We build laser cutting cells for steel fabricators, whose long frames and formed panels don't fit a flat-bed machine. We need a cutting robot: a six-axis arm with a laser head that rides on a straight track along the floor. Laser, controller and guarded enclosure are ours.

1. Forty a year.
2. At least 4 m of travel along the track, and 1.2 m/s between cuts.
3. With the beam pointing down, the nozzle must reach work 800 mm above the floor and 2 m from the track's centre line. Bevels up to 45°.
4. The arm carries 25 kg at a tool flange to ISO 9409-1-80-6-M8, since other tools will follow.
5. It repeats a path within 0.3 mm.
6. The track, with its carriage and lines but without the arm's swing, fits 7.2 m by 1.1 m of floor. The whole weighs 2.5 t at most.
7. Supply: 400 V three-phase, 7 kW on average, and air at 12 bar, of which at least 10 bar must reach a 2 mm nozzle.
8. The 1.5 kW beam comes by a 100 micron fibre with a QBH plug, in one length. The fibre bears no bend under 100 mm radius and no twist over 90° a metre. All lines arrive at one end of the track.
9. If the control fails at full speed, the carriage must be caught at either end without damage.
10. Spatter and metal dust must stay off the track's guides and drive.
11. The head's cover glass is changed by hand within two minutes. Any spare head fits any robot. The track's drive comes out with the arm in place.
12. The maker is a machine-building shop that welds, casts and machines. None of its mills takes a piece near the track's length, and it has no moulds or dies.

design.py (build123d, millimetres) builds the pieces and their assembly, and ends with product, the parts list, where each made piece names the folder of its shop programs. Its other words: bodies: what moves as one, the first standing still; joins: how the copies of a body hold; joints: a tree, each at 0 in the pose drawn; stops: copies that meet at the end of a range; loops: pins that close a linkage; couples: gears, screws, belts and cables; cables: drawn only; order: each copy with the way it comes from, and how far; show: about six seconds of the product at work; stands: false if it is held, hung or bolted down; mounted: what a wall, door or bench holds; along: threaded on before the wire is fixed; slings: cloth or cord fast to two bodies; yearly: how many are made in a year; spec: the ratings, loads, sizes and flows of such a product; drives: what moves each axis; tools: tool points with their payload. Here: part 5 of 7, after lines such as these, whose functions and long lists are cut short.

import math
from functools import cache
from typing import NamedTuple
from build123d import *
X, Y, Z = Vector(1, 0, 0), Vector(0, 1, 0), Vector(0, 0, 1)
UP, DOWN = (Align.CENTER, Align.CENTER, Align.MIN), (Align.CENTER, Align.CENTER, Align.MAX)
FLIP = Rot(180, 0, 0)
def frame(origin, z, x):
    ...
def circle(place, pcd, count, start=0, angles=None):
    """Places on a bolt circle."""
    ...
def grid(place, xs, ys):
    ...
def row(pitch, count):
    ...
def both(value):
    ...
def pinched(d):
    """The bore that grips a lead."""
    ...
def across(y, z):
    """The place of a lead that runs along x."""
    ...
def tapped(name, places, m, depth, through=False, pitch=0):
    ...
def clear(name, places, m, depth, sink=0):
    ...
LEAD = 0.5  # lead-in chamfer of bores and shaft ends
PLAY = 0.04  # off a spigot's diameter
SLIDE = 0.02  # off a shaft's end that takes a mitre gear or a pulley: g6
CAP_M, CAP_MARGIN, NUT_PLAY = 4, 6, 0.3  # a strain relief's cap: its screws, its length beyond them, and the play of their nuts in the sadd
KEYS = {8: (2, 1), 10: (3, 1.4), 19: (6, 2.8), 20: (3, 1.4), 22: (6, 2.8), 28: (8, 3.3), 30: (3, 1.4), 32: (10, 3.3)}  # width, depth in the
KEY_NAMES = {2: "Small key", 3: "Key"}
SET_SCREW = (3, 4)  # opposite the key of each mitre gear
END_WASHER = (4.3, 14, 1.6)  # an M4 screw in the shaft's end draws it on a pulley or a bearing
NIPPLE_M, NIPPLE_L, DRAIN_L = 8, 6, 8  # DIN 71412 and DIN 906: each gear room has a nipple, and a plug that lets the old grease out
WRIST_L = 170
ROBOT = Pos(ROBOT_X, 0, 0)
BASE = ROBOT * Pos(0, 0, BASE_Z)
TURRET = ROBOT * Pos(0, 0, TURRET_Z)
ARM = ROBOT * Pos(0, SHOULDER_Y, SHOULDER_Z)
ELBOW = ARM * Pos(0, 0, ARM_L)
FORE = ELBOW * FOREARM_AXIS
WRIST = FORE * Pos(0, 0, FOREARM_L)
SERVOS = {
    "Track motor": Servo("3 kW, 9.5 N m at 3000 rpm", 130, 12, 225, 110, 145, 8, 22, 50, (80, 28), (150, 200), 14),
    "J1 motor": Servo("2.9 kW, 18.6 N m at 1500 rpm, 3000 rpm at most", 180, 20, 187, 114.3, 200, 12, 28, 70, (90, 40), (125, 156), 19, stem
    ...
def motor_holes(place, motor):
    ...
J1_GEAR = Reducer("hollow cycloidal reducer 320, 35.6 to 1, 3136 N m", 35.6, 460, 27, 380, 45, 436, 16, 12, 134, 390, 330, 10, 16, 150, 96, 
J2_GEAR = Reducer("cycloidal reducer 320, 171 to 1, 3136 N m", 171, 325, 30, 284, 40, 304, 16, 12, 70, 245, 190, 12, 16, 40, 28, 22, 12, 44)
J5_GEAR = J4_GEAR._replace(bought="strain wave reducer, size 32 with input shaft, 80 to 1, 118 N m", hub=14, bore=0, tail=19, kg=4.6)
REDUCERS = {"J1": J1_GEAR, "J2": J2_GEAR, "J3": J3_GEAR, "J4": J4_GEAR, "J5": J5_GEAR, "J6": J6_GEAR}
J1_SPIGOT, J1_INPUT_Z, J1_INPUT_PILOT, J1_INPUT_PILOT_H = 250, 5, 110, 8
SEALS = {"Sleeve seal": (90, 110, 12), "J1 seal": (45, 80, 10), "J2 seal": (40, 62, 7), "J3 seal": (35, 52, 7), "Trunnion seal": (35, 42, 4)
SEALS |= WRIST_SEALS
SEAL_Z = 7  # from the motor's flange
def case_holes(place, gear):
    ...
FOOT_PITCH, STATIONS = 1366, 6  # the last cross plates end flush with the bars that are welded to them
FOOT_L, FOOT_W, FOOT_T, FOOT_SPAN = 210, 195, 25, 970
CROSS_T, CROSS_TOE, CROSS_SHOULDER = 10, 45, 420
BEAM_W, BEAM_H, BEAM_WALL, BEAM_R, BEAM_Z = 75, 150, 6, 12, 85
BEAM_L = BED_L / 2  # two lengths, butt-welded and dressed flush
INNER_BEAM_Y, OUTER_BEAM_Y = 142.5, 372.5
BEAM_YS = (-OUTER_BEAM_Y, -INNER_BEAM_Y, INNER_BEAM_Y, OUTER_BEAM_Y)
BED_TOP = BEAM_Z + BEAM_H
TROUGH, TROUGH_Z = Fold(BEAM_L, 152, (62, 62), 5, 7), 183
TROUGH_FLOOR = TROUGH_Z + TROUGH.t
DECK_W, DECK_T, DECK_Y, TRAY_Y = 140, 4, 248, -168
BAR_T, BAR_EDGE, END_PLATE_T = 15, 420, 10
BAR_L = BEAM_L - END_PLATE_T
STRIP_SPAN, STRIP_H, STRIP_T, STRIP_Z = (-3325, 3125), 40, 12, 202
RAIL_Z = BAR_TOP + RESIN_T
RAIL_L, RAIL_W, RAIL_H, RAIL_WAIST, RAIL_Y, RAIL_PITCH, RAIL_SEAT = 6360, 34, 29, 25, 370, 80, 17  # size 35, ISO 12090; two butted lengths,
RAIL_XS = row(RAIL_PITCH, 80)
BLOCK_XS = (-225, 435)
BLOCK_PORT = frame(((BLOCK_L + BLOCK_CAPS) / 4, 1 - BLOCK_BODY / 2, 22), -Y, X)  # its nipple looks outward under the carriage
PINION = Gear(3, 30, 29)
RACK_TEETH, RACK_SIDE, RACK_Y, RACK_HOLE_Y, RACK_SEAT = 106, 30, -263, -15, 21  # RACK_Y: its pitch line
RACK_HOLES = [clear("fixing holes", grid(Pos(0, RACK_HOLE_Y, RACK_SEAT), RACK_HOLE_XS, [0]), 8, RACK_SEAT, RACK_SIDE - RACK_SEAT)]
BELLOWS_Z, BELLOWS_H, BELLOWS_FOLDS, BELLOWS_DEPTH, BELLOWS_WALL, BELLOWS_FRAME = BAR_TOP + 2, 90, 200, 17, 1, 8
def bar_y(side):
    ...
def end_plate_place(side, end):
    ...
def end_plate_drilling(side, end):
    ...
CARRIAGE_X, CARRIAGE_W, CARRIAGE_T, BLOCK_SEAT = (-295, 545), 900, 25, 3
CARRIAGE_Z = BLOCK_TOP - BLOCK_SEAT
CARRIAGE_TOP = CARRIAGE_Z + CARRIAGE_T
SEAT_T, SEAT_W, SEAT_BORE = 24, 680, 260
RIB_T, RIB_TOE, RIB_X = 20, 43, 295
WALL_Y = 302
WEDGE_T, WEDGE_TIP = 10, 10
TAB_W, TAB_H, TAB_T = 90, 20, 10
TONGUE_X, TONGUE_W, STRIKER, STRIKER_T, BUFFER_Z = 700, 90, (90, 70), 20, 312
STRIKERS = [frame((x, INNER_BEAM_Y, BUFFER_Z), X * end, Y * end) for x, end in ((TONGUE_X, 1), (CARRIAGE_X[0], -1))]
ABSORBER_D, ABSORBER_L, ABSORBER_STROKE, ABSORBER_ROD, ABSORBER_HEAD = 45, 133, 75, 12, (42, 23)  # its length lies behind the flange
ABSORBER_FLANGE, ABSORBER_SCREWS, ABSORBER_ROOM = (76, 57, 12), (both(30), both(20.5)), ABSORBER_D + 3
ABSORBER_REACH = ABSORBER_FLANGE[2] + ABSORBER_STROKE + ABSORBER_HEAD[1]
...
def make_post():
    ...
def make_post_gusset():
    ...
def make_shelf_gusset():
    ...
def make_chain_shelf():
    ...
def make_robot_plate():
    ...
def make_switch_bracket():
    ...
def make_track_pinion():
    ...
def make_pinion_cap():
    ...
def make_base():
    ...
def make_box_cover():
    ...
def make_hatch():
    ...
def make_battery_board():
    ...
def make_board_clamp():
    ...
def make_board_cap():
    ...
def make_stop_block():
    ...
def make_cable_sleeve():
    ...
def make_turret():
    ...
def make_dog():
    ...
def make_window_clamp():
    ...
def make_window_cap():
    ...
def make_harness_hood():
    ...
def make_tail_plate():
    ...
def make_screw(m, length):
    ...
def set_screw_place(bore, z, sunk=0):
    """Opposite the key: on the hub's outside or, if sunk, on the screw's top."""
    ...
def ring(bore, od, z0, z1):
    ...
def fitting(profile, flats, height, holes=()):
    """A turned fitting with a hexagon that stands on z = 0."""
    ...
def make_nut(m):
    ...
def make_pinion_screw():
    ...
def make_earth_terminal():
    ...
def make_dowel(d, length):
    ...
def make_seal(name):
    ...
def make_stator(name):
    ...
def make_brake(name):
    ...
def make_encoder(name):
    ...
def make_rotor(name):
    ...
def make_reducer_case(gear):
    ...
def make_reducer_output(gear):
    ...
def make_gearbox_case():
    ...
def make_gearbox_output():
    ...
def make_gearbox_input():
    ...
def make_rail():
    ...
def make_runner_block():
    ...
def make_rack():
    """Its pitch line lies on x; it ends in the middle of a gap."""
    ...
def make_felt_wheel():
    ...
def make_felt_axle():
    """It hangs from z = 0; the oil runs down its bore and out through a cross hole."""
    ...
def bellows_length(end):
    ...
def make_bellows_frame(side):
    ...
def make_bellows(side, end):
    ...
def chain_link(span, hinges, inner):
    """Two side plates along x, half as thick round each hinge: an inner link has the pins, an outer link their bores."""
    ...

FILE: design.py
def make_chain_link(inner):
    with BuildPart() as link:
        add(chain_link((0, CHAIN_PITCH), (0, CHAIN_PITCH), inner))
        with Locations([(CHAIN_PITCH / 2, 0, z) for z in both((CHAIN_H - CHAIN_BAR[1]) / 2)]):
            Box(CHAIN_BAR[0], CHAIN_W - 2 * CHAIN_SIDE + 2 * CHAIN_PLAY, CHAIN_BAR[1])
    return link.part


def make_clamp(clamp):
    """Where it has two halves, they are drawn as one"""
    with BuildPart() as block:
        Box(*clamp.size, align=UP)
        fillet(block.edges().filter_by(Axis.X).group_by(Axis.Z)[-1], 2)
        for place, d in clamp.leads:
            with Locations(place):
                Cylinder((d + clamp.play if clamp.play else pinched(d)) / 2, 2 * max(clamp.size), mode=Mode.SUBTRACT)
        drill([clamp.holes])
    return block.part


def make_head_clamp():
    """It grips the sleeve's end, and the three lines by a rubber insert, which is drawn as one with it"""
    with BuildPart() as block:
        add(make_clamp(HEAD_CLAMP))
        with BuildSketch(Plane(across(0, DRESS_AXIS)).offset(-HEAD_CLAMP.size[0] / 2)):
            Circle(pinched(DRESS_D) / 2)
        extrude(amount=DRESS_SUNK, mode=Mode.SUBTRACT)
    return block.part


def retractor_section(play=0):
    (web, neck), (head, t) = RETRACTOR_WEB, RETRACTOR_HEAD
    half = [(web / 2 + play, 0), (web / 2 + play, neck - play), (head / 2 + play, neck - play), (head / 2 + play, neck + t + play)]
    return Plane.YZ * outline(half + [(-y, z) for y, z in half[::-1]])


def make_retractor_rail():
    """A T-rail on two feet, between the spring's case and an eye for the sleeve; the spring is left out"""
    (case_l, eye_l), (width, bore, rounding), axis = RETRACTOR_ENDS, RETRACTOR_EYE, RETRACTOR_TOP + DRESS_AXIS
    with BuildPart() as rail:
        with BuildSketch(Plane.YZ.offset(RETRACTOR_SPAN / 2)):
            Rectangle(width, axis, align=(Align.CENTER, Align.MIN))
            with Locations((0, axis)):
                Circle(width / 2)
                Circle(bore / 2, mode=Mode.SUBTRACT)
        extrude(amount=eye_l)
        fillet(rail.edges().filter_by(GeomType.CIRCLE).group_by(SortBy.RADIUS)[0], rounding)
        extrude(retractor_section(), RETRACTOR_SPAN / 2, both=True)
        with Locations((-(RETRACTOR_SPAN + case_l) / 2, 0, 0)):
            Box(case_l, width, RETRACTOR_TOP, align=UP)
        with Locations([(x, -RETRACTOR_FOOT[1] / 2, 0) for x in RETRACTOR_FEET]):
            Box(*RETRACTOR_FOOT, align=UP)
        drill(RETRACTOR_HOLES)
    return rail.part


def make_retractor_slide():
    with BuildPart() as slide:
        with Locations((0, 0, RETRACTOR_TOP)):
            Box(*RETRACTOR_SLIDE, align=DOWN)
        extrude(retractor_section(RETRACTOR_PLAY), RETRACTOR_SLIDE[0] / 2, both=True, mode=Mode.SUBTRACT)
        drill(SLIDE_THREADS)
    return slide.part


def make_edge_trim():
    with BuildPart() as trim:
        with BuildSketch():
            Circle(TRIM_D / 2)
            Rectangle(GUARD.t, TRIM_D, align=(Align.CENTER, Align.MIN), mode=Mode.SUBTRACT)
        extrude(amount=TRIM_L / 2, both=True)
    return trim.part


def make_end_link():
    far, near, width, thickness = CHAIN_FOOT
    with BuildPart() as link:
        add(chain_link((-CHAIN_END_L, 0), (0,), False))
        with Locations((-(far + near) / 2, 0, -CHAIN_H / 2)):
            Box(far - near, width, thickness, align=UP)
        drill([clear("screw holes", grid(Pos(CHAIN_FOOT_X, 0, thickness - CHAIN_H / 2), *TRUNK_CLAMP.screws), 5, thickness)])
    return link.part


def housed_plug(size, foot, holes, m):
    """A heavy-duty plug and its socket, on a foot of this thickness."""
    with BuildPart() as plug:
        extrude(slab(0, 0, 2 * holes[0][1] + 4 * m, size[1], 4), foot)
        extrude(slab(0, 0, *size[:2], 8), size[2])
        chamfer(plug.faces().sort_by(Axis.Z)[-1].edges(), 3)
        drill([clear("screw holes", grid(Pos(0, 0, foot), *holes), m, foot)])
    return plug.part


def make_buffer(d, height, m, stud):
    return turned([(0, -stud), (m / 2, -stud, -LEAD), (m / 2, 0), (d / 2, 0), (d / 2, height, d / 6), (0, height)])


def make_shock_absorber():
    """Its flange bears on z = 0. The piston is drawn out, and as one with the body"""
    (head_d, head_l), flange_t = ABSORBER_HEAD, ABSORBER_FLANGE[2]
    with BuildPart() as absorber:
        extrude(slab(0, 0, *ABSORBER_FLANGE[:2], 4), flange_t)
        add(spun([(0, -ABSORBER_L), (ABSORBER_D / 2, -ABSORBER_L, -2), (ABSORBER_D / 2, flange_t), (ABSORBER_ROD / 2, flange_t), (ABSORBER_ROD / 2, ABSORBER_REACH - head_l),
                  (head_d / 2, ABSORBER_REACH - head_l), (head_d / 2, ABSORBER_REACH, 3), (0, ABSORBER_REACH)]))
        drill([clear("screw holes", grid(Pos(0, 0, flange_t), *ABSORBER_SCREWS), 8, flange_t)])
    return absorber.part


def make_proximity_switch():
    reach, r = -FINGER_Y - (OUTER_BEAM_Y + BEAM_W / 2 + STRIP_T + SWITCH_GAP), SWITCH_D / 2
    return fitting([(0, -reach), (r, -reach, -LEAD), (r, SWITCH_L - reach, -2), (0, SWITCH_L - reach)], SWITCH_NUT, 4)


def make_grease_nipple():
    return fitting([(0, -NIPPLE_L), (NIPPLE_M / 2, -NIPPLE_L, -LEAD), (NIPPLE_M / 2, 3), (2.5, 4.5), (2.5, 6), (3.25, 7), (3.25, 8), (1.6, 10.5), (0, 10.5)], 9, 3)


def make_breather():
    return fitting([(0, -NIPPLE_L), (NIPPLE_M / 2, -NIPPLE_L, -LEAD), (NIPPLE_M / 2, 3), (4.5, 3), (4.5, 4), (6, 4), (6, 8, 1.5), (0, 8)], 12, 3)


def standoff_threads(length):
    return [tapped("screw", [Pos(0, 0, length)], 3, 6, True)]


def make_standoff(length):
    return fitting([(0, -4), (1.5, -4, -0.3), (1.5, 1), (0, 1)], 5.5, length, standoff_threads(length))


def make_tool_socket():
    d, outside, inside = TOOL_SOCKET
    return fitting([(0, -inside), (10, -inside, -LEAD), (10, 0), (d / 2 - 3, 0), (d / 2 - 3, 9), (d / 2, 9), (d / 2, outside, -2), (0, outside)], d, 4)


def make_gland():
    return fitting([(3, -8), (6, -8, -LEAD), (6, 3.5), (7, 3.5), (7, 10, -1.5), (3, 10)], 15, 3.5)


def make_port_cap():
    return fitting([(0, -8), (6, -8, -LEAD), (6, 3.5), (7, 3.5), (7, 10, -1.5), (0, 10)], 15, 3.5)


def make_gas_fitting():
    """A swivel elbow, whose socket points along x."""
    (m, length), (height, reach, d, depth), (bore, hose_bore), tube = GAS_THREAD, GAS_ELBOW, GAS_BORES, LANES["gas"][1]
    socket = frame((0, 0, height), X, Y)
    with BuildPart() as elbow:
        add(fitting([(0, -length), (m / 2, -length, -LEAD), (m / 2, 0), (bore, 0), (bore, height), (0, height)], 14, 5))
        add(spun([(0, -d / 2), (d / 2, -d / 2, -2), (d / 2, reach, -1), (0, reach)], socket))
        add(spun([(0, -hose_bore / 2), (hose_bore / 2, -hose_bore / 2), (hose_bore / 2, reach - depth), (tube / 2, reach - depth), (tube / 2, reach), (0, reach)], socket), mode=Mode.SUBTRACT)
        with Locations((0, 0, -length)):
            Cylinder(bore / 2, length + height, align=UP, mode=Mode.SUBTRACT)
    return elbow.part


def make_lens():
    with BuildPart() as lens:
        Cylinder(LENS_D / 2 - PLAY, LENS_T, align=UP)
        with BuildSketch(Plane.XZ):
            with BuildLine():
                TangentArc((0, LENS_T + 1.2), (APERTURE / 2 - 0.5, LENS_T), tangent=(1, 0))
                Polyline((APERTURE / 2 - 0.5, LENS_T), (0, LENS_T), (0, LENS_T + 1.2))
            make_face()
        revolve(axis=Axis.Z)
    return lens.part


def make_lens_ring():
    """Two notches take its key."""
    m, length = LENS_RING
    with BuildPart() as piece:
        add(ring(APERTURE, m, 0, length))
        Box(m, 1.5, 1, align=UP, mode=Mode.SUBTRACT)
    return piece.part


def make_cover_glass():
    return turned([(0, 0), (LENS_D / 2 - PLAY, 0), (LENS_D / 2 - PLAY, GLASS_T), (0, GLASS_T)])


def make_glass_ring():
    """It hangs under z = 0 and opens toward the gas; its lips are drawn free, and the spring between them is left out"""
    (lip_d, spring), wall, bore, r = GLASS_RING_LIP, GLASS_RING_WALL, APERTURE / 2, LENS_D / 2 - PLAY
    top, bottom, catch, barb = -0.1, 0.1 - GLASS_RING_H, 0.1 - sum(RING_GROOVE[1:]), LENS_D / 2 + GLASS_RING_BARB
    return turned([(bore, top), (lip_d / 2, spring), (lip_d - bore, top), (r, top), (r, catch + 1.2), (barb, catch + 0.3), (barb, catch), (r, catch),
                   (r, bottom, -0.3), (lip_d - bore, bottom), (lip_d / 2, -GLASS_RING_H - spring), (bore, bottom), (bore, bottom + wall),
                   (r - wall, bottom + wall), (r - wall, top - wall), (bore, top - wall)])


def make_o_ring(name):
    bore, cord = O_RINGS[name]
    with BuildPart() as seal:
        Torus((bore + cord) / 2, cord / 2)
    return seal.part


def make_ceramic_ring():
    r = NOZZLE_M / 2
    return turned([(r, -CERAMIC_L), (CONE_R[1] - 2.5, -CERAMIC_L), (CONE_R[1] - 0.5, 0), (CERAMIC_M / 2, 0), (CERAMIC_M / 2, 9, -LEAD), (r, 9)])


def make_fibre_socket():
    (flange_d, flange_t), r = QBH_FLANGE, QBH_D / 2
    return turned([(8, 0), (flange_d / 2, 0), (flange_d / 2, flange_t, -LEAD), (r, flange_t), (r, 30), (r - 1.5, 30), (r - 1.5, 33), (r, 33), (r, QBH_L, -2), (8, QBH_L)],
                  [clear("screw holes", circle(Pos(0, 0, flange_t), QBH_PCD, 4, 45), 3, flange_t)])


def make_fibre_plug():
    d, length = FIBRE_PLUG
    return turned([(0, 10 - QBH_L), (8, 10 - QBH_L, -1), (8, 0), (d / 2, 0), (d / 2, length, -2), (0, length)])


# ================================================================ Where each copy lies
STATION_XS = row(FOOT_PITCH, STATIONS)
HALF_TURN = Rot(0, 0, 180)
HALVES = (HALF_TURN, Pos())
CARRIAGE = ROBOT * Pos(0, 0, CARRIAGE_TOP)
RAILS = [Pos(0, y, RAIL_Z) for y in both(RAIL_Y)]
RACK = Pos(0, RACK_Y, RAIL_Z)
BLOCKS = [ROBOT * Pos(x, y, RAIL_Z) * half for y, half in zip(both(RAIL_Y), HALVES[::-1]) for x in BLOCK_XS]
END_PLATES = {side: [frame((BAR_L, bar_y(side), BED_TOP), X, Y), frame((-BAR_L - END_PLATE_T, bar_y(side), BED_TOP), X, Y)] for side in both(1)}
WIDTHS = {-1: "Wide", 1: "Narrow"}
BELLOWS = {f"{size} {hand} bellows": (side, end) for side, size in WIDTHS.items() for end, hand in ((-1, "left"), (1, "right"))}
CHAIN_ENDS = [Pos(CHAIN_FIXED_X, 0, CHAIN_Z), Pos(CHAIN_MOVING_X, 0, CHAIN_Z + 2 * CHAIN_R)]
INLET_PLACE = Pos(INLET_X, 0, TROUGH_FLOOR)
RIBS = [CARRIAGE * frame((x, 0, 0), X, Y) for x in (-RIB_X, RIB_X - RIB_T)]
BELLOWS_GUSSET = CARRIAGE * frame((RIB_T - RIB_X, 0, 0), -X, -Y)
WALLS = [CARRIAGE * frame((0, y + RIB_T / 2, 0), -Y, X) for y in both(WALL_Y)]
TABS = [CARRIAGE * frame((CARRIAGE_X[1] - TAB_T, y, 0), X, Y) for y in both(RAIL_Y)]
ROBOT_PLATE = BASE * Pos(0, 0, -SEAT_T)
EARTHS = {"bed": Pos(EARTH_X, EARTH_Y, TROUGH_FLOOR) * HALF_TURN, "carriage": BASE * BASE_EARTH, "turret": TURRET * TURRET_EARTH, "elbow": ELBOW * ELBOW_EARTH}
GEARBOX = ROBOT * DRIVE
COVER = BASE * BOX_FACE
BATTERY_BOARD = COVER * Pos(0, BOARD_Y, -BOARD_STANDOFF) * FLIP
RELIEF = COVER * BOARD_CLAMP_FOOT * Pos(0, 0, RELIEF_STANDOFF)
POWER_PLUG = COVER * Pos(0, PLUG_Y, 0) * FLIP
GEAR_SEATS = {"J1": BASE * J1_SEAT, "J2": TURRET * J2_SEAT, "J3": ELBOW * J3_SEAT, "J4": FORE * J4_SEAT, "J5": WRIST * J5_SEAT, "J6": WRIST * J6_SEAT}
MOTORS = {"track": GEARBOX * TRACK_MOTOR, "J1": TURRET * J1_MOTOR, "J2": TURRET * J2_MOTOR, "J3": ELBOW * J3_MOTOR,
          **{f"J{axis}": FORE * m for axis, m in WRIST_MOTORS.items()}}
MOTOR_TYPES = {"track": "Track", "J1": "J1", "J2": "J2", "J3": "J3", "J4": "Wrist", "J5": "Wrist", "J6": "Wrist"}
CAP_SCREWS = {4: "Long cap screw", 5: "Cap screw", 6: "Cap screw"}
ROTORS = {**MOTORS, "J1": TURRET * frame((0, J1_MOTOR_Y, J1_MOTOR_Z), -Z, Vector(1, 0, 0).rotate(Axis.Z, J1_PINION_TURN)),
          **{f"J{axis}": FORE * p for axis, p in WRIST_PINIONS.items()}}
TRACK_PINION = GEARBOX * Rot(0, 0, on_rack(PINION, DRIVE_X))
FELT = ROBOT * Pos(FELT_X, FELT_Y, PINION_Z) * Rot(0, 0, on_rack(FELT_WHEEL, FELT_X))
PINION_FACE = TRACK_PINION * Pos(0, 0, PINION_Z - CARRIAGE_TOP)
SHAFTS = {"J4 tube": FORE, "J5 tube": FORE * HALF_TURN, "J6 shaft": FORE, "J5 cross shaft": WRIST * CROSS * FAR * HALF_TURN,
          "J6 cross shaft": WRIST * CROSS * NEAR * HALF_TURN,
          "J6 pivot shaft": WRIST * NEAR, "J6 stub": WRIST}
ADAPTER = FORE * Pos(0, 0, ADAPTER_Z)
BELT_COVERS = [WRIST * NEAR * Pos(0, 0, SIDE_TOP), WRIST * FAR * Pos(0, 0, BELT_CASE_TOP)]
BELT_ROOMS = {"J5": WRIST * FAR * Pos(0, 0, BELT_CASE_FLOOR), "J6": WRIST * NEAR * Pos(0, 0, SIDE_FLOOR)}
ROLLERS = {f"{axis} roller": room * TENSIONER * Pos(0, 0, ECCENTRIC_COLLAR[1]) for axis, room in BELT_ROOMS.items()}
TOOL_FLANGE = WRIST * Pos(0, 0, TOOL_Z)
TOOL = WRIST * Pos(0, 0, WRIST_L)
HEAD_BOX = TOOL * Pos(0, 0, MOUNT_T)
OPTICS = HEAD_BOX * BEAM
SENSOR_BOARD = HEAD_BOX * Pos(0, SENSOR_Y, HEAD_BACK + BOARD_STANDOFF)
CONE = OPTICS * Pos(0, 0, -HOLDER_H)
NOZZLE = CONE * Pos(0, 0, -CONE_L - CERAMIC_L)
CLAMPS = {"lower arm": {"Conduit clamp": [ARM * c for c in ARM_CLIPS]}, "elbow": {"Conduit guide": [ELBOW * HOSE_CLIP], "End clamp": [ELBOW * END_CLIP]}}

RINGS = [  # bearing, place, and the body and piece that hold its inner and its outer ring
    ("NA4906", FORE * Pos(0, 0, J4_BEARING_Z), ("J4 tube", "J4 tube"), ("elbow", "Forearm")),
    ("NA4904", FORE * Pos(0, 0, J5_BEARING_Z), ("J5 tube", "J5 tube"), ("J4 tube", "J4 wheel")),
    ("628", FORE * Pos(0, 0, WRIST_GEARS[5][3]), ("J6 shaft", "J6 shaft"), ("J5 tube", "J5 wheel")),
    ("6804", FORE * Pos(0, 0, J5_FRONT_SHOULDER), ("J5 tube", "J5 tube"), ("wrist", "Wrist adapter")),
    *[(bearing, SHAFTS["J5 cross shaft"] * Pos(0, 0, z), ("J5 cross shaft", "J5 cross shaft"), ("wrist", "Wrist housing"))
      for bearing, z in (("6804", BIG_BEARING_Z), ("6000", -CROSS_X[0] - J5_BEARING_W))],
    *[("6900", SHAFTS[shaft] * Pos(0, 0, z), (shaft, "J6 cross shaft"), seat)
      for shaft, seat in (("J6 cross shaft", ("wrist", "Side arm")), ("J6 pivot shaft", ("tilt", "Trunnion lid"))) for z in (SPIGOT_Z, SIDE_FLOOR - SMALL_BEARING_W)],
    ("6806", WRIST * NEAR * Pos(0, 0, TRUNNION_Z), ("tilt", "Trunnion lid"), ("wrist", "Side arm")),
    ("6002", WRIST * Pos(0, 0, STUB_BEARING_Z), ("J6 stub", "J6 stub"), ("tilt", "Tilt body")),
    ("6009", MOTORS["J1"] * Pos(0, 0, J1_BEARING_Z), ("J1 rotor", "J1 pinion"), ("turret", "Turret")),
    *[("6000", FORE * IDLER_POST * Pos(0, 0, z), ("elbow", "Idler post"), ("J4 idler", "J4 idler")) for z in (0, J4_IDLER.face / 2)]]


def on_outer_beam(x, side):
    return frame((x, side * (OUTER_BEAM_Y + BEAM_W / 2), STRIP_Z), Y * side, X)


def bellows_place(side, end, inward):
    """So far from an end plate, with z toward the carriage."""
    return frame((end * (BAR_L - inward), bar_y(side), BELLOWS_Z), X * -end, Y * -end)


def heads(place, holes, rise=0):
    """Where the screws of these holes bear; rise is the thickness of what they hold."""
    return [place * p * Pos(0, 0, rise) for p in holes.places]


def far_heads(place, holes):
    """Screws that go into these holes from the other side."""
    return [place * p * Pos(0, 0, -holes.depth) * FLIP for p in holes.places]


def motor_screws(axis):
    name = f"{MOTOR_TYPES[axis]} motor"
    return motor_holes(MOTORS[axis] * Pos(0, 0, -SERVOS[name].flange), name)


def case_screws(axis):
    return case_holes(GEAR_SEATS[axis] * Pos(0, 0, REDUCERS[axis].flange), REDUCERS[axis])


def motors(*axes):
    kind = MOTOR_TYPES[axes[0]]
    return {f"{kind} {part}": [MOTORS[axis] for axis in axes]
            for part in ("stator", "brake", "encoder")} | {f"{kind} motor screw": [p for axis in axes for p in motor_screws(axis)]}


def keyways(shaft):
    return [(KEY_NAMES[KEYS[d][0]], SHAFTS[shaft] * key_place(d, z)) for d, z in SHAFT_KEYS[shaft.replace("pivot", "cross")]]


def keys(shaft):
    return {piece: [place for kind, place in keyways(shaft) if kind == piece] for piece, _ in keyways(shaft)}


def chain_end(place):
    foot = place * Pos(CHAIN_FOOT_X, 0, CHAIN_FOOT[3] - CHAIN_H / 2)
    return {"End link": [place], "Trunk clamp": [foot], "Chain screw": heads(foot, TRUNK_CLAMP.holes)}


def clamps(body):
    return CLAMPS[body] | {"Clamp screw": [p for places in CLAMPS[body].values() for c in places for p in heads(c, CONDUIT_CLAMP.holes)]}


def strain_relief(name, place, relief):
    return {f"{name} clamp": [place], f"{name} clamp screw": heads(place, relief.holes), f"{name} cap": [place],
            f"{name} cap screw": heads(place, relief.cap_holes), "Cap nut": [place * nut for nut in relief.nuts]}


def line_guides(*places):
    return {"Line guide": list(places), "Guide screw": [p for place in places for p in heads(place, LINE_GUIDE.holes)]}


def dress_clamp(piece, place):
    return {piece: [place], "Dress screw": heads(place, DRESS_CLAMP.holes)}


def earth(body):
    return {"Earth terminal": [EARTHS[body]], "Earth screw": [EARTHS[body] * Pos(0, 0, TERMINAL[2])]}


def ports(place, *pairs):
    return {"Grease nipple": [place * pair[0] for pair in pairs], "Drain plug": [place * pair[1] * Pos(0, 0, -LEAD) for pair in pairs]}


def mitre_gear(mitre, apex):
    size = "Large" if mitre is BIG_MITRE else "Small"
    return {f"{size} mitre gear": [apex], f"{size} shim": [apex], "Set screw": [apex * set_screw_place(mitre.bore - SLIDE, mitre.screw, SET_SCREW[1])]}


def end_screw(face):
    return {"End washer": [face], "End screw": [face * Pos(0, 0, END_WASHER[2])]}


def pulley(floor):
    return {"Pulley": [floor], **end_screw(floor * Pos(0, 0, PULLEY_GRIP))}


def wrist_rotor(axis):
    rotor = ROTORS[f"J{axis}"]
    return {"Wrist rotor": [rotor], f"J{axis} pinion": [rotor], "Shaft cap": [rotor * Pos(0, 0, PINION_ENDS[axis])],
            CAP_SCREWS[axis]: [rotor * Pos(0, 0, PINION_ENDS[axis] + SHAFT_CAP[1])]}


def o_ring(name, *faces):
    """In its room under each face."""
    return {name: [face * Pos(0, 0, -RING_ROOMS[name][1] / 2) for face in faces]}


def cell(lens, place):
    return {"Lens cell": [OPTICS * place], lens: [OPTICS * place * Pos(0, 0, CELL_SEAT)], "Lens ring": [OPTICS * place * Pos(0, 0, CELL_SEAT - LENS_RING[1])]}


def seal(axis):
    """Its lip faces the grease."""
    return [MOTORS[axis] * Pos(0, 0, SEAL_Z)]


LAYOUT = {
    "bed": {
        "Foot plate": [Pos(x, 0, 0) * half * Pos(0, (FOOT_SPAN - FOOT_W) / 2, 0) for x in STATION_XS for half in HALVES],
        "Cross plate": [frame((x + dx - CROSS_T / 2, 0, 0), X, Y) for x in STATION_XS for dx in both((FOOT_L - CROSS_T) / 2)],
        "Beam": [Pos(x, y, BEAM_Z + BEAM_H / 2) for x in both(BEAM_L / 2) for y in BEAM_YS],
        "Beam plug": [frame((end * (BEAM_L - CROSS_T), y, BEAM_Z + BEAM_H / 2), X * end, Y) for end in both(1) for y in BEAM_YS],
        "Rack bar": [Pos(0, bar_y(-1), BED_TOP + BAR_T / 2) * Rot(0, turn, 0) for turn in (180, 0)],
        "Rail bar": [Pos(0, bar_y(1), BED_TOP + BAR_T / 2) * Rot(0, turn, 0) for turn in (180, 0)],
        **{name: [on_outer_beam(sum(span) / 2, -1)] for name, span in STRIPS.items()},
        "Zone strip": [on_outer_beam(ZONE_STRIP_X, 1)],
        "Trough": [half * Pos(BEAM_L / 2, 0, TROUGH_Z) for half in HALVES],
        "Deck": [Pos(x, DECK_Y, BED_TOP) for x in both(BEAM_L / 2)],
        "Rack tray": [Pos(x, TRAY_Y, BED_TOP) for x in both(BEAM_L / 2)],
        "Stop pad": [stop * Pos(PAD_X, 0, -PAD_T) for stop in STOPS],
        "Buffer bracket": [stop * BRACKET for stop in STOPS],
        "Bracket foot": STOPS,
        "Bracket rib": [stop * frame((BRACKET_T, GUSSET_T / 2, BRACKET_FOOT[1]), -Y, X) for stop in STOPS],
        "Bracket screw": [p for stop in STOPS for p in heads(stop, BRACKET_FOOT_HOLES[0])],
        "Track buffer": [p for stop in STOPS for p in far_heads(stop * BRACKET, BRACKET_HOLES[0])],
        "Buffer nut": [p for stop in STOPS for p in heads(stop * BRACKET, BRACKET_HOLES[0])],
        "Rail seat": RAILS,
        "Rack seat": [RACK],
        "Rail": RAILS,
        "Rail screw": [p for rail in RAILS for p in grid(rail * Pos(0, 0, RAIL_SEAT), RAIL_XS, [0])],
        "Rack": [RACK],
        "Rack screw": heads(RACK, RACK_HOLES[0]),
        "Wide end plate": END_PLATES[-1],
        "Narrow end plate": END_PLATES[1],
        "End plate screw": [p for side in both(1) for end in both(1) for p in heads(end_plate_place(side, end), end_plate_drilling(side, end)[0])[:2]],
        "Bellows screw": [p for side in both(1) for end in both(1) for p in heads(end_plate_place(side, end), end_plate_drilling(side, end)[0])[2:]],
        **{f"{size} bellows frame": [bellows_place(side, end, 0) for end in both(1)] for side, size in WIDTHS.items()},
        "Inlet": [INLET_PLACE],
        "Inlet screw": grid(INLET_PLACE * Pos(0, 0, INLET_FOOT), *INLET_SCREWS),
        **earth("bed"),
        **chain_end(CHAIN_ENDS[0])},
    "carriage": {
        "Runner block": BLOCKS,
        "Carriage plate": [ROBOT * Pos(0, 0, CARRIAGE_Z)],
        "Block screw": heads(ROBOT * Pos(0, 0, CARRIAGE_Z), CARRIAGE_HOLES[0]),
        "Bellows rib": RIBS[:1], "Bellows gusset": [BELLOWS_GUSSET], "Window rib": RIBS[1:],
        "Striker": [ROBOT * striker for striker in STRIKERS],
        "Shock absorber": [ROBOT * striker * Pos(0, 0, STRIKER_T) for striker in STRIKERS],
        "Absorber screw": [p for striker in STRIKERS for p in heads(ROBOT * striker, STRIKER_HOLES[0], ABSORBER_FLANGE[2])],
        "Pedestal wall": WALLS,
        "Pedestal gusset": [CARRIAGE * half * frame((-RIB_T / 2, 0, 0), X, Y) for half in HALVES],
        "Edge wedge": [CARRIAGE * frame((RIB_X, y + WEDGE_T / 2, 0), -Y, X) for y in both((CARRIAGE_W - WEDGE_T) / 2)],
        "Bellows tab": TABS,
        "Side skirt": [ROBOT * skirt for skirt in SIDE_SKIRTS],
        "Left skirt": [ROBOT * END_SKIRTS[0]], "Right skirt": [ROBOT * END_SKIRTS[1]],
        "Skirt screw": [p for skirt in SIDE_SKIRTS for p in heads(ROBOT * skirt, SIDE_SKIRT_HOLES[0])]
                       + far_heads(ROBOT * END_SKIRTS[0], END_SKIRT_HOLES[0]) + heads(ROBOT * END_SKIRTS[1], END_SKIRT_HOLES[0]),
        "Bellows screw": [p for tab in TABS for p in far_heads(tab, TAB_HOLES[0])],
        **{f"{size} bellows frame": [bellows_place(side, end, BELLOWS_FRAME + bellows_length(end)) for end in both(1)] for side, size in WIDTHS.items()},
        **{name: [bellows_place(side, end, BELLOWS_FRAME)] for name, (side, end) in BELLOWS.items()},
        **chain_end(CHAIN_ENDS[1]),
        "Rib screw": heads(RIBS[0], RIB_HOLES[0]) + far_heads(BELLOWS_GUSSET, RIB_HOLES[0]),
        "Post foot": [CARRIAGE * Pos(0, -INNER_BEAM_Y, 0)],
        "Post": [ROBOT * Pos(POST_X, -INNER_BEAM_Y, POST_Z)],
        "Post gusset": [ROBOT * frame((POST_X + POST_SIDE / 2, GUSSET_T / 2 - INNER_BEAM_Y, POST_Z), -Y, X)],
        "Shelf gusset": [ROBOT * frame((POST_X + GUSSET_T / 2, POST_SIDE / 2 - INNER_BEAM_Y, SHELF_Z), -X, Y)],
        "Chain shelf": [ROBOT * Pos(0, 0, SHELF_Z)],
        "Switch bracket": [ROBOT * f for f in FINGERS],
        "Switch bracket screw": [p for f in FINGERS for p in heads(ROBOT * f, FINGER_HOLES[0])],
        "Proximity switch": [p for f in FINGERS for p in heads(ROBOT * f, FINGER_HOLES[1])],
        "Lead clip": [CARRIAGE * clip for clip in LEAD_CLIPS],
        "Clip screw": [p for clip in LEAD_CLIPS for p in heads(CARRIAGE * clip, LEAD_CLIP.holes)],
        "Gearbox case": [GEARBOX],
        "Gearbox screw": grid(GEARBOX * Pos(0, 0, GEARBOX_FOOT[2]), *GEARBOX_HOLES),
        **motors("track"),
        "Robot plate": [ROBOT_PLATE],
        "Draw screw": heads(WALLS[0], WALL_HOLES[0]),
        "Felt axle": heads(ROBOT * Pos(0, 0, CARRIAGE_Z), CARRIAGE_HOLES[3]),
        "Grease nipple": heads(ROBOT * Pos(0, 0, CARRIAGE_Z), CARRIAGE_HOLES[4]) + [block * BLOCK_PORT for block in BLOCKS],
        "Base dowel": [BASE * Pos(x, y, -DOWEL_SUNK) for x, y in BASE_DOWELS],
        "Base": [BASE],
        "Base screw": heads(BASE, BASE_HOLES[0]),
        "Box cover": [COVER],
        "Hatch": [BASE * HATCH_FACE],
        "Cover screw": heads(COVER, COVER_HOLES[0]) + heads(BASE * HATCH_FACE, HATCH_HOLES[0]),
        "Standoff": heads(COVER, COVER_HOLES[1]),
        "Battery board": [BATTERY_BOARD],
        "Board screw": grid(BATTERY_BOARD * Pos(0, 0, BOARD_T), *BOARD_SCREWS),
        "Power plug": [POWER_PLUG],
        "Plug screw": heads(COVER, COVER_HOLES[2], PLUG_FOOT),
        "Long standoff": heads(COVER, COVER_HOLES[3]),
        **strain_relief("Board", RELIEF, BOARD_CLAMP),
        **earth("carriage"),
        "Stop block": [BASE * STOP],
        "Stop screw": heads(BASE * STOP, STOP_HOLES[0]),
        "Axis buffer": heads(BASE * STOP, STOP_HOLES[1]) + far_heads(BASE * STOP, STOP_HOLES[1]),
        "J1 reducer case": [GEAR_SEATS["J1"]],
        "J1 case screw": case_screws("J1")},
    "track pinion": {"Gearbox output": [TRACK_PINION], "Track pinion": [PINION_FACE],
                     "Pinion cap": [PINION_FACE * FLIP], "Pinion screw": [PINION_FACE * FLIP * Pos(0, 0, END_CAP[1])]},
    "felt wheel": {"Felt wheel": [FELT]},
    "track rotor": {"Track rotor": [ROTORS["track"]], "Gearbox input": [ROTORS["track"]]},
    "turret": {
        "J1 reducer output": [GEAR_SEATS["J1"]],
        "Turret": [TURRET],
        "Turret screw": heads(TURRET, TURRET_HOLES[0]),
        "Cable sleeve": [TURRET],
        "J1 seal": seal("J1"), "J2 seal": seal("J2"),
        **motors("J1"), **motors("J2"),
        "J2 reducer case": [GEAR_SEATS["J2"]],
        "J2 case screw": case_screws("J2"),
        "Dog": [TURRET * dog for dog in DOGS],
        "Dog screw": [p for dog in DOGS for p in heads(TURRET * dog, DOG_HOLES[0])],
        "Harness hood": [TURRET * HOOD_PLACE],
        "Hood screw": heads(TURRET * HOOD_PLACE, HOOD_HOLES[0]),
        "Tail plate": [TURRET * TAIL],
        "Cover screw": heads(TURRET * TAIL, TAIL_HOLES[0]),
        **strain_relief("Window", TURRET * WINDOW_PLACE, WINDOW_CLAMP),
        "Lead clamp": [TURRET * J2_CLAMP_PLACE],
        "Lead clamp screw": heads(TURRET * J2_CLAMP_PLACE, J2_CLAMP.holes),
        **earth("turret"),
        **ports(TURRET, J1_PORTS, J2_PORTS)},
    "J1 centre gear": {"J1 reducer input": [GEAR_SEATS["J1"]], "Centre gear": [TURRET * Pos(0, 0, J1_INPUT_Z)],
                       "Centre gear screw": heads(TURRET * Pos(0, 0, J1_INPUT_Z), CENTRE_GEAR_HOLES[0]),
                       "Sleeve seal": [TURRET * Pos(0, 0, J1_INPUT_Z + J1_INPUT_PILOT_H)]},
    "J1 rotor": {"J1 rotor": [ROTORS["J1"]], "J1 pinion": [ROTORS["J1"]], "Sealing cap": [ROTORS["J1"] * Pos(0, 0, J1_PINION_END - SEALING_CAP[1] - 1)]},
    "J2 rotor": {"J2 rotor": [ROTORS["J2"]], "J2 reducer input": [GEAR_SEATS["J2"]]},

    "lower arm": {
        "J2 reducer output": [GEAR_SEATS["J2"]],
        "Lower arm": [ARM],
        "Hip screw": heads(ARM, ARM_HOLES[0]),
        "J3 reducer output": [GEAR_SEATS["J3"]],
        "Knuckle screw": heads(ARM, ARM_HOLES[1]),
        "Arm guard": [ARM * GUARD_PLACE],
        "Edge trim": [ARM * TRIM],
        "Weld nut": far_heads(ARM * GUARD_PLACE, GUARD_HOLES[1]),
        **line_guides(*(ARM * guide for guide in ARM_GUIDES)),
        "Cover screw": heads(ARM * GUARD_PLACE, GUARD_HOLES[0]),
        "Axis buffer": [ARM * p for p in ARM_BUFFERS],
        **clamps("lower arm")},
    "elbow": {
        "Elbow housing": [ELBOW],
        "J3 reducer case": [GEAR_SEATS["J3"]],
        "J3 case screw": case_screws("J3"),
        "J3 seal": seal("J3"),
        **motors("J3"), **motors("J4", "J5", "J6"),
        **earth("elbow"),
        **ports(ELBOW, J3_PORTS, CASE_PORTS),
        "Breather": [ELBOW * CASE_PORTS[2]],
        "Socket plate": [ELBOW * SOCKET_PLATE_PLACE],
        "Socket guard": [ELBOW * SOCKET_PLATE_PLACE * SOCKET_GUARD_PLACE],
        "Socket plate screw": heads(ELBOW * SOCKET_PLATE_PLACE, SOCKET_PLATE_HOLES[0]),
        "Tool socket": heads(ELBOW * SOCKET_PLATE_PLACE, SOCKET_PLATE_HOLES[1]),
        "Canopy": [ELBOW * CANOPY_PLACE],
        "Weld nut": grid(ELBOW * END_CLIP * Pos(0, 0, -CANOPY.t) * FLIP, *CONDUIT_CLAMP.screws),
        "Cover screw": heads(ELBOW * CANOPY_PLACE, CANOPY_HOLES[0]),
        "Hose arm": [ELBOW * HOSE_ARM_PLACE],
        "Spacer tube": far_heads(ELBOW * HOSE_ARM_PLACE, HOSE_ARM_HOLES[0]),
        "Hose arm screw": heads(ELBOW * HOSE_ARM_PLACE, HOSE_ARM_HOLES[0]),
        **clamps("elbow"),
        "Retractor rail": [ELBOW * RETRACTOR],
        "Retractor screw": heads(ELBOW * RETRACTOR, RETRACTOR_HOLES[0]),
        "Forearm": [FORE],
        "Forearm screw": heads(FORE, FOREARM_HOLES[0]),
        "Forearm plug": [FORE * FOREARM_DRAIN * Pos(0, 0, -3 * LEAD)],
        "J4 seal": [FORE * Pos(0, 0, J4_SEAL_END) * FLIP],
        "Idler post": [FORE * IDLER_POST],
        **end_screw(FORE * IDLER_POST * FLIP),
        "J4 reducer case": [GEAR_SEATS["J4"]],
        "Wrist case screw": case_screws("J4")},
    "retractor slide": {"Retractor slide": [ELBOW * SLIDE_HOME], **dress_clamp("Dress clamp", ELBOW * SLIDE_CLAMP)},
    "J3 rotor": {"J3 rotor": [ROTORS["J3"]], "J3 reducer input": [GEAR_SEATS["J3"]]},
    **{f"J{axis} rotor": wrist_rotor(axis) for axis in WRIST_GEARS},
    "J4 idler": {"J4 idler": [FORE * IDLER_POST * Rot(0, 0, IDLER_TURN)]},
    "J4 tube": {
        "J4 tube": [FORE], "J4 wheel": [FORE * Pos(0, 0, WRIST_GEARS[4][3])], **keys("J4 tube"), "J5 seal": [FORE * Pos(0, 0, J5_SEAL_END) * FLIP],
        "Input hub": [FORE * Pos(0, 0, HUB_Z)], "Hub screw": heads(FORE * Pos(0, 0, HUB_Z), HUB_HOLES[0]), "J4 reducer input": [GEAR_SEATS["J4"]]},
    "J5 tube": {
        "J5 tube": [SHAFTS["J5 tube"]], "J5 wheel": [SHAFTS["J5 tube"] * Pos(0, 0, WRIST_GEARS[5][3])], **keys("J5 tube"), "J6 seal": [FORE * Pos(0, 0, J6_SEAL_END) * FLIP],
        **mitre_gear(BIG_MITRE, SHAFTS["J5 tube"] * Pos(0, 0, APEX_Z) * FLIP), "Needle cup": [FORE * Pos(0, 0, NEEDLE_Z)], "Steady bush": [FORE * Pos(0, 0, BUSH_Z)]},
    "J6 shaft": {
        "J6 shaft": [FORE], "J6 wheel": [FORE * Pos(0, 0, WRIST_GEARS[6][3])], **keys("J6 shaft"),
        **mitre_gear(SMALL_MITRE, FORE * Pos(0, 0, APEX_Z) * FLIP), "Needle cage": [FORE * Pos(0, 0, NEEDLE_Z)]},
    "wrist": {
        "J4 reducer output": [GEAR_SEATS["J4"]],
        "Wrist adapter": [ADAPTER],
        "Adapter screw": heads(ADAPTER, ADAPTER_HOLES[0]),
        "Wrist housing": [WRIST],
        "Wrist flange screw": far_heads(WRIST, WRIST_HOLES[1]),
        "J5 reducer case": [GEAR_SEATS["J5"]],
        "Wrist case screw": case_holes(GEAR_SEATS["J5"] * FLIP, J5_GEAR),
        "Side arm": [WRIST * NEAR],
        "Belt case": [WRIST * FAR],
        "Belt cover": BELT_COVERS,
        "Side dowel": heads(WRIST, WRIST_HOLES[5], -SMALL_DOWEL[1] / 2),
        "Side arm screw": heads(WRIST * NEAR, SIDE_HOLES[0]),
        "Belt case screw": heads(WRIST * FAR, BELT_CASE_HOLES[0]),
        "Belt cover screw": [p for cover in BELT_COVERS for p in heads(cover, BELT_COVER_HOLES[0])],
        "Trunnion seal": [WRIST * NEAR * Pos(0, 0, CROSS_X[1] + SEALS["Trunnion seal"][2]) * FLIP],
        **ports(WRIST, WRIST_PORTS),
        "Eccentric": [room * TENSIONER for room in BELT_ROOMS.values()],
        "Eccentric screw": [p for room in BELT_ROOMS.values() for p in heads(room * TENSIONER, ECCENTRIC_HOLES[0])],
        "Roller hub": list(ROLLERS.values()),
        "Belt": [room * Pos(-BELT_SPAN, 0, BELT_MIDDLE) for room in BELT_ROOMS.values()]},
    **{roller: {"Belt roller": [place]} for roller, place in ROLLERS.items()},
    "J5 cross shaft": {"J5 cross shaft": [SHAFTS["J5 cross shaft"]], **keys("J5 cross shaft"), "Pulley spacer": [SHAFTS["J5 cross shaft"]],
                       **mitre_gear(BIG_MITRE, SHAFTS["J5 cross shaft"]), **pulley(SHAFTS["J5 cross shaft"] * Pos(0, 0, BELT_CASE_FLOOR))},
    "J5 input": {"J5 reducer input": [GEAR_SEATS["J5"]], "Pulley spacer": [WRIST * FAR], **pulley(BELT_ROOMS["J5"])},
    **{shaft: {"J6 cross shaft": [SHAFTS[shaft]], **keys(shaft), **mitre_gear(SMALL_MITRE, SHAFTS[shaft]), **pulley(SHAFTS[shaft] * Pos(0, 0, SIDE_FLOOR))}
       for shaft in ("J6 cross shaft", "J6 pivot shaft")},
    "tilt": {
        "J5 reducer output": [GEAR_SEATS["J5"]],
        "Tilt body": [WRIST],
        "Tilt screw": heads(WRIST, TILT_HOLES[0]),
        **ports(WRIST, TILT_PORTS),
        "Trunnion lid": [WRIST * NEAR],
        "Lid screw": heads(WRIST * NEAR, LID_HOLES[0]),
        "J6 reducer case": [GEAR_SEATS["J6"]],
        "J6 case screw": case_screws("J6")},
    "J6 stub": {"J6 stub": [WRIST], **keys("J6 stub"), **mitre_gear(SMALL_MITRE, WRIST),
                "Stub screw": heads(WRIST, STUB_HOLES[0]), "J6 reducer input": [GEAR_SEATS["J6"]]},
    "tool": {
        "J6 reducer output": [GEAR_SEATS["J6"]],
        "Tool flange": [TOOL_FLANGE],
        "Flange screw": heads(TOOL_FLANGE, TOOL_HOLES[0]),
        "Tool dowel": heads(TOOL_FLANGE, TOOL_HOLES[2], -TOOL_DOWEL),
        "Head mount": [TOOL],
        "Mount screw": heads(TOOL, MOUNT_HOLES[0]),
        "Head box": [HEAD_BOX],
        "Head screw": far_heads(TOOL, MOUNT_HOLES[1]),
        "Head dowel": heads(TOOL, MOUNT_HOLES[2], -MOUNT_PLATE_T),
        "Purge plug": [HEAD_BOX * PURGE_PORT],
        "Standoff": far_heads(HEAD_BOX, HEAD_BOX_HOLES[1]),
        "Sensor board": [SENSOR_BOARD],
        "Board screw": grid(SENSOR_BOARD * Pos(0, 0, BOARD_T), *SENSOR_SCREWS),
        "Port cap": heads(HEAD_BOX, HEAD_BOX_HOLES[3]),
        "Gland": heads(HEAD_BOX, HEAD_BOX_HOLES[4]),
        "Head body": [OPTICS],
        "Side screw": heads(HEAD_BOX, HEAD_BOX_HOLES[2]),
        "Gas fitting": [OPTICS * GAS_FITTING],
        **dress_clamp("Head clamp", HEAD_BOX * HEAD_CLAMP_PLACE),
        "Lock washer": [OPTICS * DIAL * DIAL_LOCK],
        "Lock screw": [OPTICS * DIAL * DIAL_LOCK * Pos(0, 0, LOCK_WASHER[2])],
        **cell("Focusing lens", LOWER_CELL),
        "Centring screw": heads(OPTICS, HOLDER_HOLES[-1], CELL_GROOVE[0] / 2 + CENTRING_SCREW[1] - HOLDER_R),
        "Glass drawer": [OPTICS],
        "Drawer screw": heads(OPTICS, DRAWER_HOLES[0]),
        "Cover glass": [OPTICS * Pos(0, 0, GLASS_Z)],
        "Glass ring": [OPTICS * Pos(0, 0, GLASS_Z)],
        **o_ring("Cone ring", CONE), **o_ring("Gas ring", OPTICS * Pos(-WAY_X, 0, 0), CONE * Pos(-WAY_X, 0, 0) * FLIP),
        "Lens holder": [OPTICS],
        "Nozzle cone": [CONE],
        "Cone screw": far_heads(CONE, CONE_HOLES[0]),
        "Ceramic ring": [CONE * Pos(0, 0, -CONE_L)],
        "Nozzle": [NOZZLE],
        "Fibre socket": [OPTICS * Pos(0, 0, HEAD_H)],
        "Socket screw": heads(OPTICS, HEAD_HOLES[2], QBH_FLANGE[1]),
        "Fibre plug": [OPTICS * Pos(0, 0, HEAD_H + QBH_L)]},
    "focus dial": {"Focus dial": [OPTICS * DIAL], "Focus pin": heads(OPTICS * DIAL, DIAL_HOLES[0], PIN_OUT - SMALL_DOWEL[1])},
    "collimator": cell("Collimating lens", UPPER_CELL)}
for bearing, place, (inner, _), (outer, _) in RINGS:
    LAYOUT[inner].setdefault(f"Inner ring {bearing}", []).append(place)
    LAYOUT[outer].setdefault(f"Outer ring {bearing}", []).append(place)


def chain_bends(rolled=0):
    """The angle of the drag chain's hinge before each link, when the bend has rolled on by this many links."""
    turn = 180 / BEND_LINKS
    return [0] * (LOWER_LINKS + rolled) + [turn / 2, *[turn] * (BEND_LINKS - 1), turn / 2] + [0] * (UPPER_LINKS - rolled - 1)


def link_places(place):
    for bend in chain_bends():
        yield place * Rot(0, -bend, 0)
        place = place * Rot(0, -bend, 0) * Pos(CHAIN_PITCH, 0, 0)


LINKS = {f"chain link {k}": place for k, place in enumerate(link_places(CHAIN_ENDS[0]), 1)}
LAYOUT |= {link: {"Outer link" if k % 2 else "Inner link": [place]} for k, (link, place) in enumerate(LINKS.items())}

SCREWS = {  # ISO 4762, class 12.9, all but the earth screws set with thread-locking compound: thread, length
    "Bracket screw": (10, 30), "Rail screw": (8, 30), "Rack screw": (8, 35), "End plate screw": (5, 16), "Bellows screw": (5, 16), "Inlet screw": (5, 10),
    "Earth screw": (5, 6), "Block screw": (10, 35), "Rib screw": (5, 25), "Chain screw": (5, 45), "Switch bracket screw": (6, 12), "Gearbox screw": (10, 25),
    "Track motor screw": (8, 20), "Draw screw": (8, 45), "Base screw": (20, 40), "Cover screw": (6, 10), "Board screw": (3, 6), "Board clamp screw": (3, 20),
    "Plug screw": (4, 8), "Stop screw": (12, 35), "J1 case screw": (12, 45), "Turret screw": (16, 45), "Centre gear screw": (6, 20), "J1 motor screw": (12, 35),
    "J2 motor screw": (12, 35), "J2 case screw": (12, 45), "Dog screw": (12, 25), "Hood screw": (5, 8), "Window clamp screw": (5, 30), "Lead clamp screw": (5, 30),
    "Hip screw": (16, 65), "Knuckle screw": (12, 50), "Clamp screw": (5, 35), "J3 case screw": (10, 40), "J3 motor screw": (8, 25), "Wrist motor screw": (6, 20),
    "Socket plate screw": (5, 12), "Hose arm screw": (8, 180), "Forearm screw": (10, 35), "Wrist case screw": (5, 20), "Hub screw": (4, 12), "Adapter screw": (5, 25),
    "Wrist flange screw": (6, 30), "Side arm screw": (4, 40), "Belt case screw": (4, 35), "Belt cover screw": (4, 10), "Tilt screw": (5, 12), "Lid screw": (4, 10),
    "J6 case screw": (4, 16), "Stub screw": (3, 8), "Flange screw": (4, 16), "Mount screw": (8, 20), "Head screw": (6, 16), "Side screw": (3, 10),
    "Cone screw": (4, 55), "Socket screw": (3, 12), "End screw": (4, 10), "Cap screw": (6, 25), "Long cap screw": (6, 55), "Eccentric screw": (4, 16),
    "Drawer screw": (4, 10), "Lock screw": (4, 8), "Absorber screw": (8, 30), "Clip screw": (4, 16), "Skirt screw": (6, 10), "Guide screw": (5, 35),
    "Retractor screw": (5, 12), "Dress screw": (5, 35),
    "Board cap screw": (CAP_M, BOARD_CLAMP.cap_screw), "Window cap screw": (CAP_M, WINDOW_CLAMP.cap_screw)}

COPIES = {}  # a copy's name: its piece, body and place
for body, pieces in LAYOUT.items():
    for piece, places in pieces.items():
        first = sum(entry[0] == piece for entry in COPIES.values()) + 1
        COPIES |= {f"{piece}-{number}": (piece, body, place) for number, place in enumerate(places, first)}


def copies(piece, body=None):
    return [name for name, entry in COPIES.items() if entry[0] == piece and body in (None, entry[1])]


def placed(piece, shape):
    return [COPIES[name][2] * shape for name in copies(piece)]


def screws(piece):
    return placed(piece, make_screw(*SCREWS[piece]))


if __name__ == "__main__":
    assembly = Compound(children=[
        *placed("Foot plate", make_foot_plate()),  # Foot plate
        *placed("Cross plate", make_cross_plate()),  # Cross plate
        *placed("Beam", make_beam()),  # Beam
        *placed("Beam plug", make_beam_plug()),  # Beam plug
        *placed("Rack bar", make_rack_bar()),  # Rack bar
        *placed("Rail bar", make_rail_bar()),  # Rail bar
        *placed("Switch strip", make_switch_strip()),  # Switch strip
        *placed("Left strip end", make_left_strip_end()),  # Left strip end
        *placed("Right strip end", make_right_strip_end()),  # Right strip end
        *placed("Zone strip", make_zone_strip()),  # Zone strip
        *placed("Trough", make_trough()),  # Trough
        *placed("Deck", make_deck()),  # Deck
        *placed("Rack tray", make_deck()),  # Rack tray
        *placed("Stop pad", make_stop_pad()),  # Stop pad
        *placed("Buffer bracket", make_buffer_bracket()),  # Buffer bracket
        *placed("Bracket foot", make_bracket_foot()),  # Bracket foot
        *placed("Bracket rib", make_bracket_rib()),  # Bracket rib
        *screws("Bracket screw"),  # Bracket screw
        *placed("Track buffer", make_buffer(*TRACK_BUFFER)),  # Track buffer
        *placed("Buffer nut", make_nut(TRACK_BUFFER[2])),  # Buffer nut
        *placed("Rail seat", make_rail_seat()),  # Rail seat
        *placed("Rack seat", make_rack_seat()),  # Rack seat
        *placed("Rail", make_rail()),  # Rail
        *screws("Rail screw"),  # Rail screw
        *placed("Rack", make_rack()),  # Rack
        *screws("Rack screw"),  # Rack screw
        *placed("Wide end plate", make_wide_end_plate()),  # Wide end plate
        *placed("Narrow end plate", make_narrow_end_plate()),  # Narrow end plate
        *screws("End plate screw"),  # End plate screw
        *screws("Bellows screw"),  # Bellows screw
        *placed("Wide bellows frame", make_bellows_frame(-1)),  # Wide bellows frame
        *placed("Narrow bellows frame", make_bellows_frame(1)),  # Narrow bellows frame
        *placed("Inlet", housed_plug(INLET, INLET_FOOT, INLET_SCREWS, 5)),  # Inlet
        *screws("Inlet screw"),  # Inlet screw
        *placed("Earth terminal", make_earth_terminal()),  # Earth terminal
        *screws("Earth screw"),  # Earth screw
        *placed("End link", make_end_link()),  # End link
        *placed("Trunk clamp", make_clamp(TRUNK_CLAMP)),  # Trunk clamp
        *screws("Chain screw"),  # Chain screw
        *placed("Runner block", make_runner_block()),  # Runner block
        *placed("Carriage plate", make_carriage_plate()),  # Carriage plate
        *screws("Block screw"),  # Block screw
        *placed("Bellows rib", make_bellows_rib()),  # Bellows rib
        *placed("Bellows gusset", make_bellows_gusset()),  # Bellows gusset
        *placed("Striker", make_striker()),  # Striker

        *placed("Shock absorber", make_shock_absorber()),  # Shock absorber
        *screws("Absorber screw"),  # Absorber screw
        *placed("Window rib", make_window_rib()),  # Window rib
        *placed("Pedestal wall", make_pedestal_wall()),  # Pedestal wall
        *placed("Pedestal gusset", make_pedestal_gusset()),  # Pedestal gusset
        *placed("Edge wedge", make_edge_wedge()),  # Edge wedge
        *placed("Bellows tab", make_bellows_tab()),  # Bellows tab
        *placed("Side skirt", make_side_skirt()),  # Side skirt
        *placed("Left skirt", make_left_skirt()),  # Left skirt
        *placed("Right skirt", make_right_skirt()),  # Right skirt
        *screws("Skirt screw"),  # Skirt screw
        *placed("Wide left bellows", make_bellows(-1, -1)),  # Wide left bellows
        *placed("Wide right bellows", make_bellows(-1, 1)),  # Wide right bellows
        *placed("Narrow left bellows", make_bellows(1, -1)),  # Narrow left bellows
        *placed("Narrow right bellows", make_bellows(1, 1)),  # Narrow right bellows
        *screws("Rib screw"),  # Rib screw
        *placed("Post foot", make_post_foot()),  # Post foot
        *placed("Post", make_post()),  # Post
        *placed("Post gusset", make_post_gusset()),  # Post gusset
        *placed("Shelf gusset", make_shelf_gusset()),  # Shelf gusset
        *placed("Chain shelf", make_chain_shelf()),  # Chain shelf
        *placed("Switch bracket", make_switch_bracket()),  # Switch bracket
        *screws("Switch bracket screw"),  # Switch bracket screw
        *placed("Proximity switch", make_proximity_switch()),  # Proximity switch
        *placed("Lead clip", make_clamp(LEAD_CLIP)),  # Lead clip
        *screws("Clip screw"),  # Clip screw
        *placed("Gearbox case", make_gearbox_case()),  # Gearbox case
        *screws("Gearbox screw"),  # Gearbox screw
        *placed("Track stator", make_stator("Track motor")),  # Track stator
        *placed("Track brake", make_brake("Track motor")),  # Track brake
        *placed("Track encoder", make_encoder("Track motor")),  # Track encoder
        *screws("Track motor screw"),  # Track motor screw
        *placed("Robot plate", make_robot_plate()),  # Robot plate
        *screws("Draw screw"),  # Draw screw
        *placed("Felt axle", make_felt_axle()),  # Felt axle
        *placed("Felt wheel", make_felt_wheel()),  # Felt wheel
        *placed("Base dowel", make_dowel(DOWEL_D, DOWEL_L)),  # Base dowel
        *placed("Base", make_base()),  # Base
        *screws("Base screw"),  # Base screw
        *placed("Box cover", make_box_cover()),  # Box cover
        *placed("Hatch", make_hatch()),  # Hatch
        *screws("Cover screw"),  # Cover screw
        *placed("Standoff", make_standoff(BOARD_STANDOFF)),  # Standoff
        *placed("Battery board", make_battery_board()),  # Battery board
        *screws("Board screw"),  # Board screw
        *placed("Power plug", housed_plug(PLUG, PLUG_FOOT, PLUG_SCREWS, 4)),  # Power plug
        *screws("Plug screw"),  # Plug screw
        *placed("Long standoff", make_standoff(RELIEF_STANDOFF)),  # Long standoff
        *placed("Board clamp", make_board_clamp()),  # Board clamp
        *screws("Board clamp screw"),  # Board clamp screw
        *placed("Board cap", make_board_cap()),  # Board cap
        *screws("Board cap screw"),  # Board cap screw
        *placed("Cap nut", make_nut(CAP_M)),  # Cap nut
        *placed("Stop block", make_stop_block()),  # Stop block
        *screws("Stop screw"),  # Stop screw
        *placed("Axis buffer", make_buffer(*SMALL_BUFFER)),  # Axis buffer
        *placed("J1 reducer case", make_reducer_case(J1_GEAR)),  # J1 reducer case
        *screws("J1 case screw"),  # J1 case screw
        *placed("Gearbox output", make_gearbox_output()),  # Gearbox output
        *placed("Track pinion", make_track_pinion()),  # Track pinion
        *placed("Pinion cap", make_pinion_cap()),  # Pinion cap
        *placed("Pinion screw", make_pinion_screw()),  # Pinion screw
        *placed("Track rotor", make_rotor("Track motor")),  # Track rotor
        *placed("Gearbox input", make_gearbox_input()),  # Gearbox input
        *placed("J1 reducer output", make_reducer_output(J1_GEAR)),  # J1 reducer output
        *placed("Turret", make_turret()),  # Turret
        *screws("Turret screw"),  # Turret screw
        *placed("Cable sleeve", make_cable_sleeve()),  # Cable sleeve
        *placed("J1 seal", make_seal("J1 seal")),  # J1 seal
        *placed("J2 seal", make_seal("J2 seal")),  # J2 seal
        *placed("J1 stator", make_stator("J1 motor")),  # J1 stator
        *placed("J1 brake", make_brake("J1 motor")),  # J1 brake
        *placed("J1 encoder", make_encoder("J1 motor")),  # J1 encoder
        *screws("J1 motor screw"),  # J1 motor screw
        *placed("J2 stator", make_stator("J2 motor")),  # J2 stator
        *placed("J2 brake", make_brake("J2 motor")),  # J2 brake
        *placed("J2 encoder", make_encoder("J2 motor")),  # J2 encoder
        *screws("J2 motor screw"),  # J2 motor screw
        *placed("J2 reducer case", make_reducer_case(J2_GEAR)),  # J2 reducer case
        *screws("J2 case screw"),  # J2 case screw
        *placed("Dog", make_dog()),  # Dog
        *screws("Dog screw"),  # Dog screw
        *placed("Harness hood", make_harness_hood()),  # Harness hood
        *screws("Hood screw"),  # Hood screw
        *placed("Tail plate", make_tail_plate()),  # Tail plate
        *placed("Window clamp", make_window_clamp()),  # Window clamp
        *screws("Window clamp screw"),  # Window clamp screw
        *placed("Window cap", make_window_cap()),  # Window cap
        *screws("Window cap screw"),  # Window cap screw
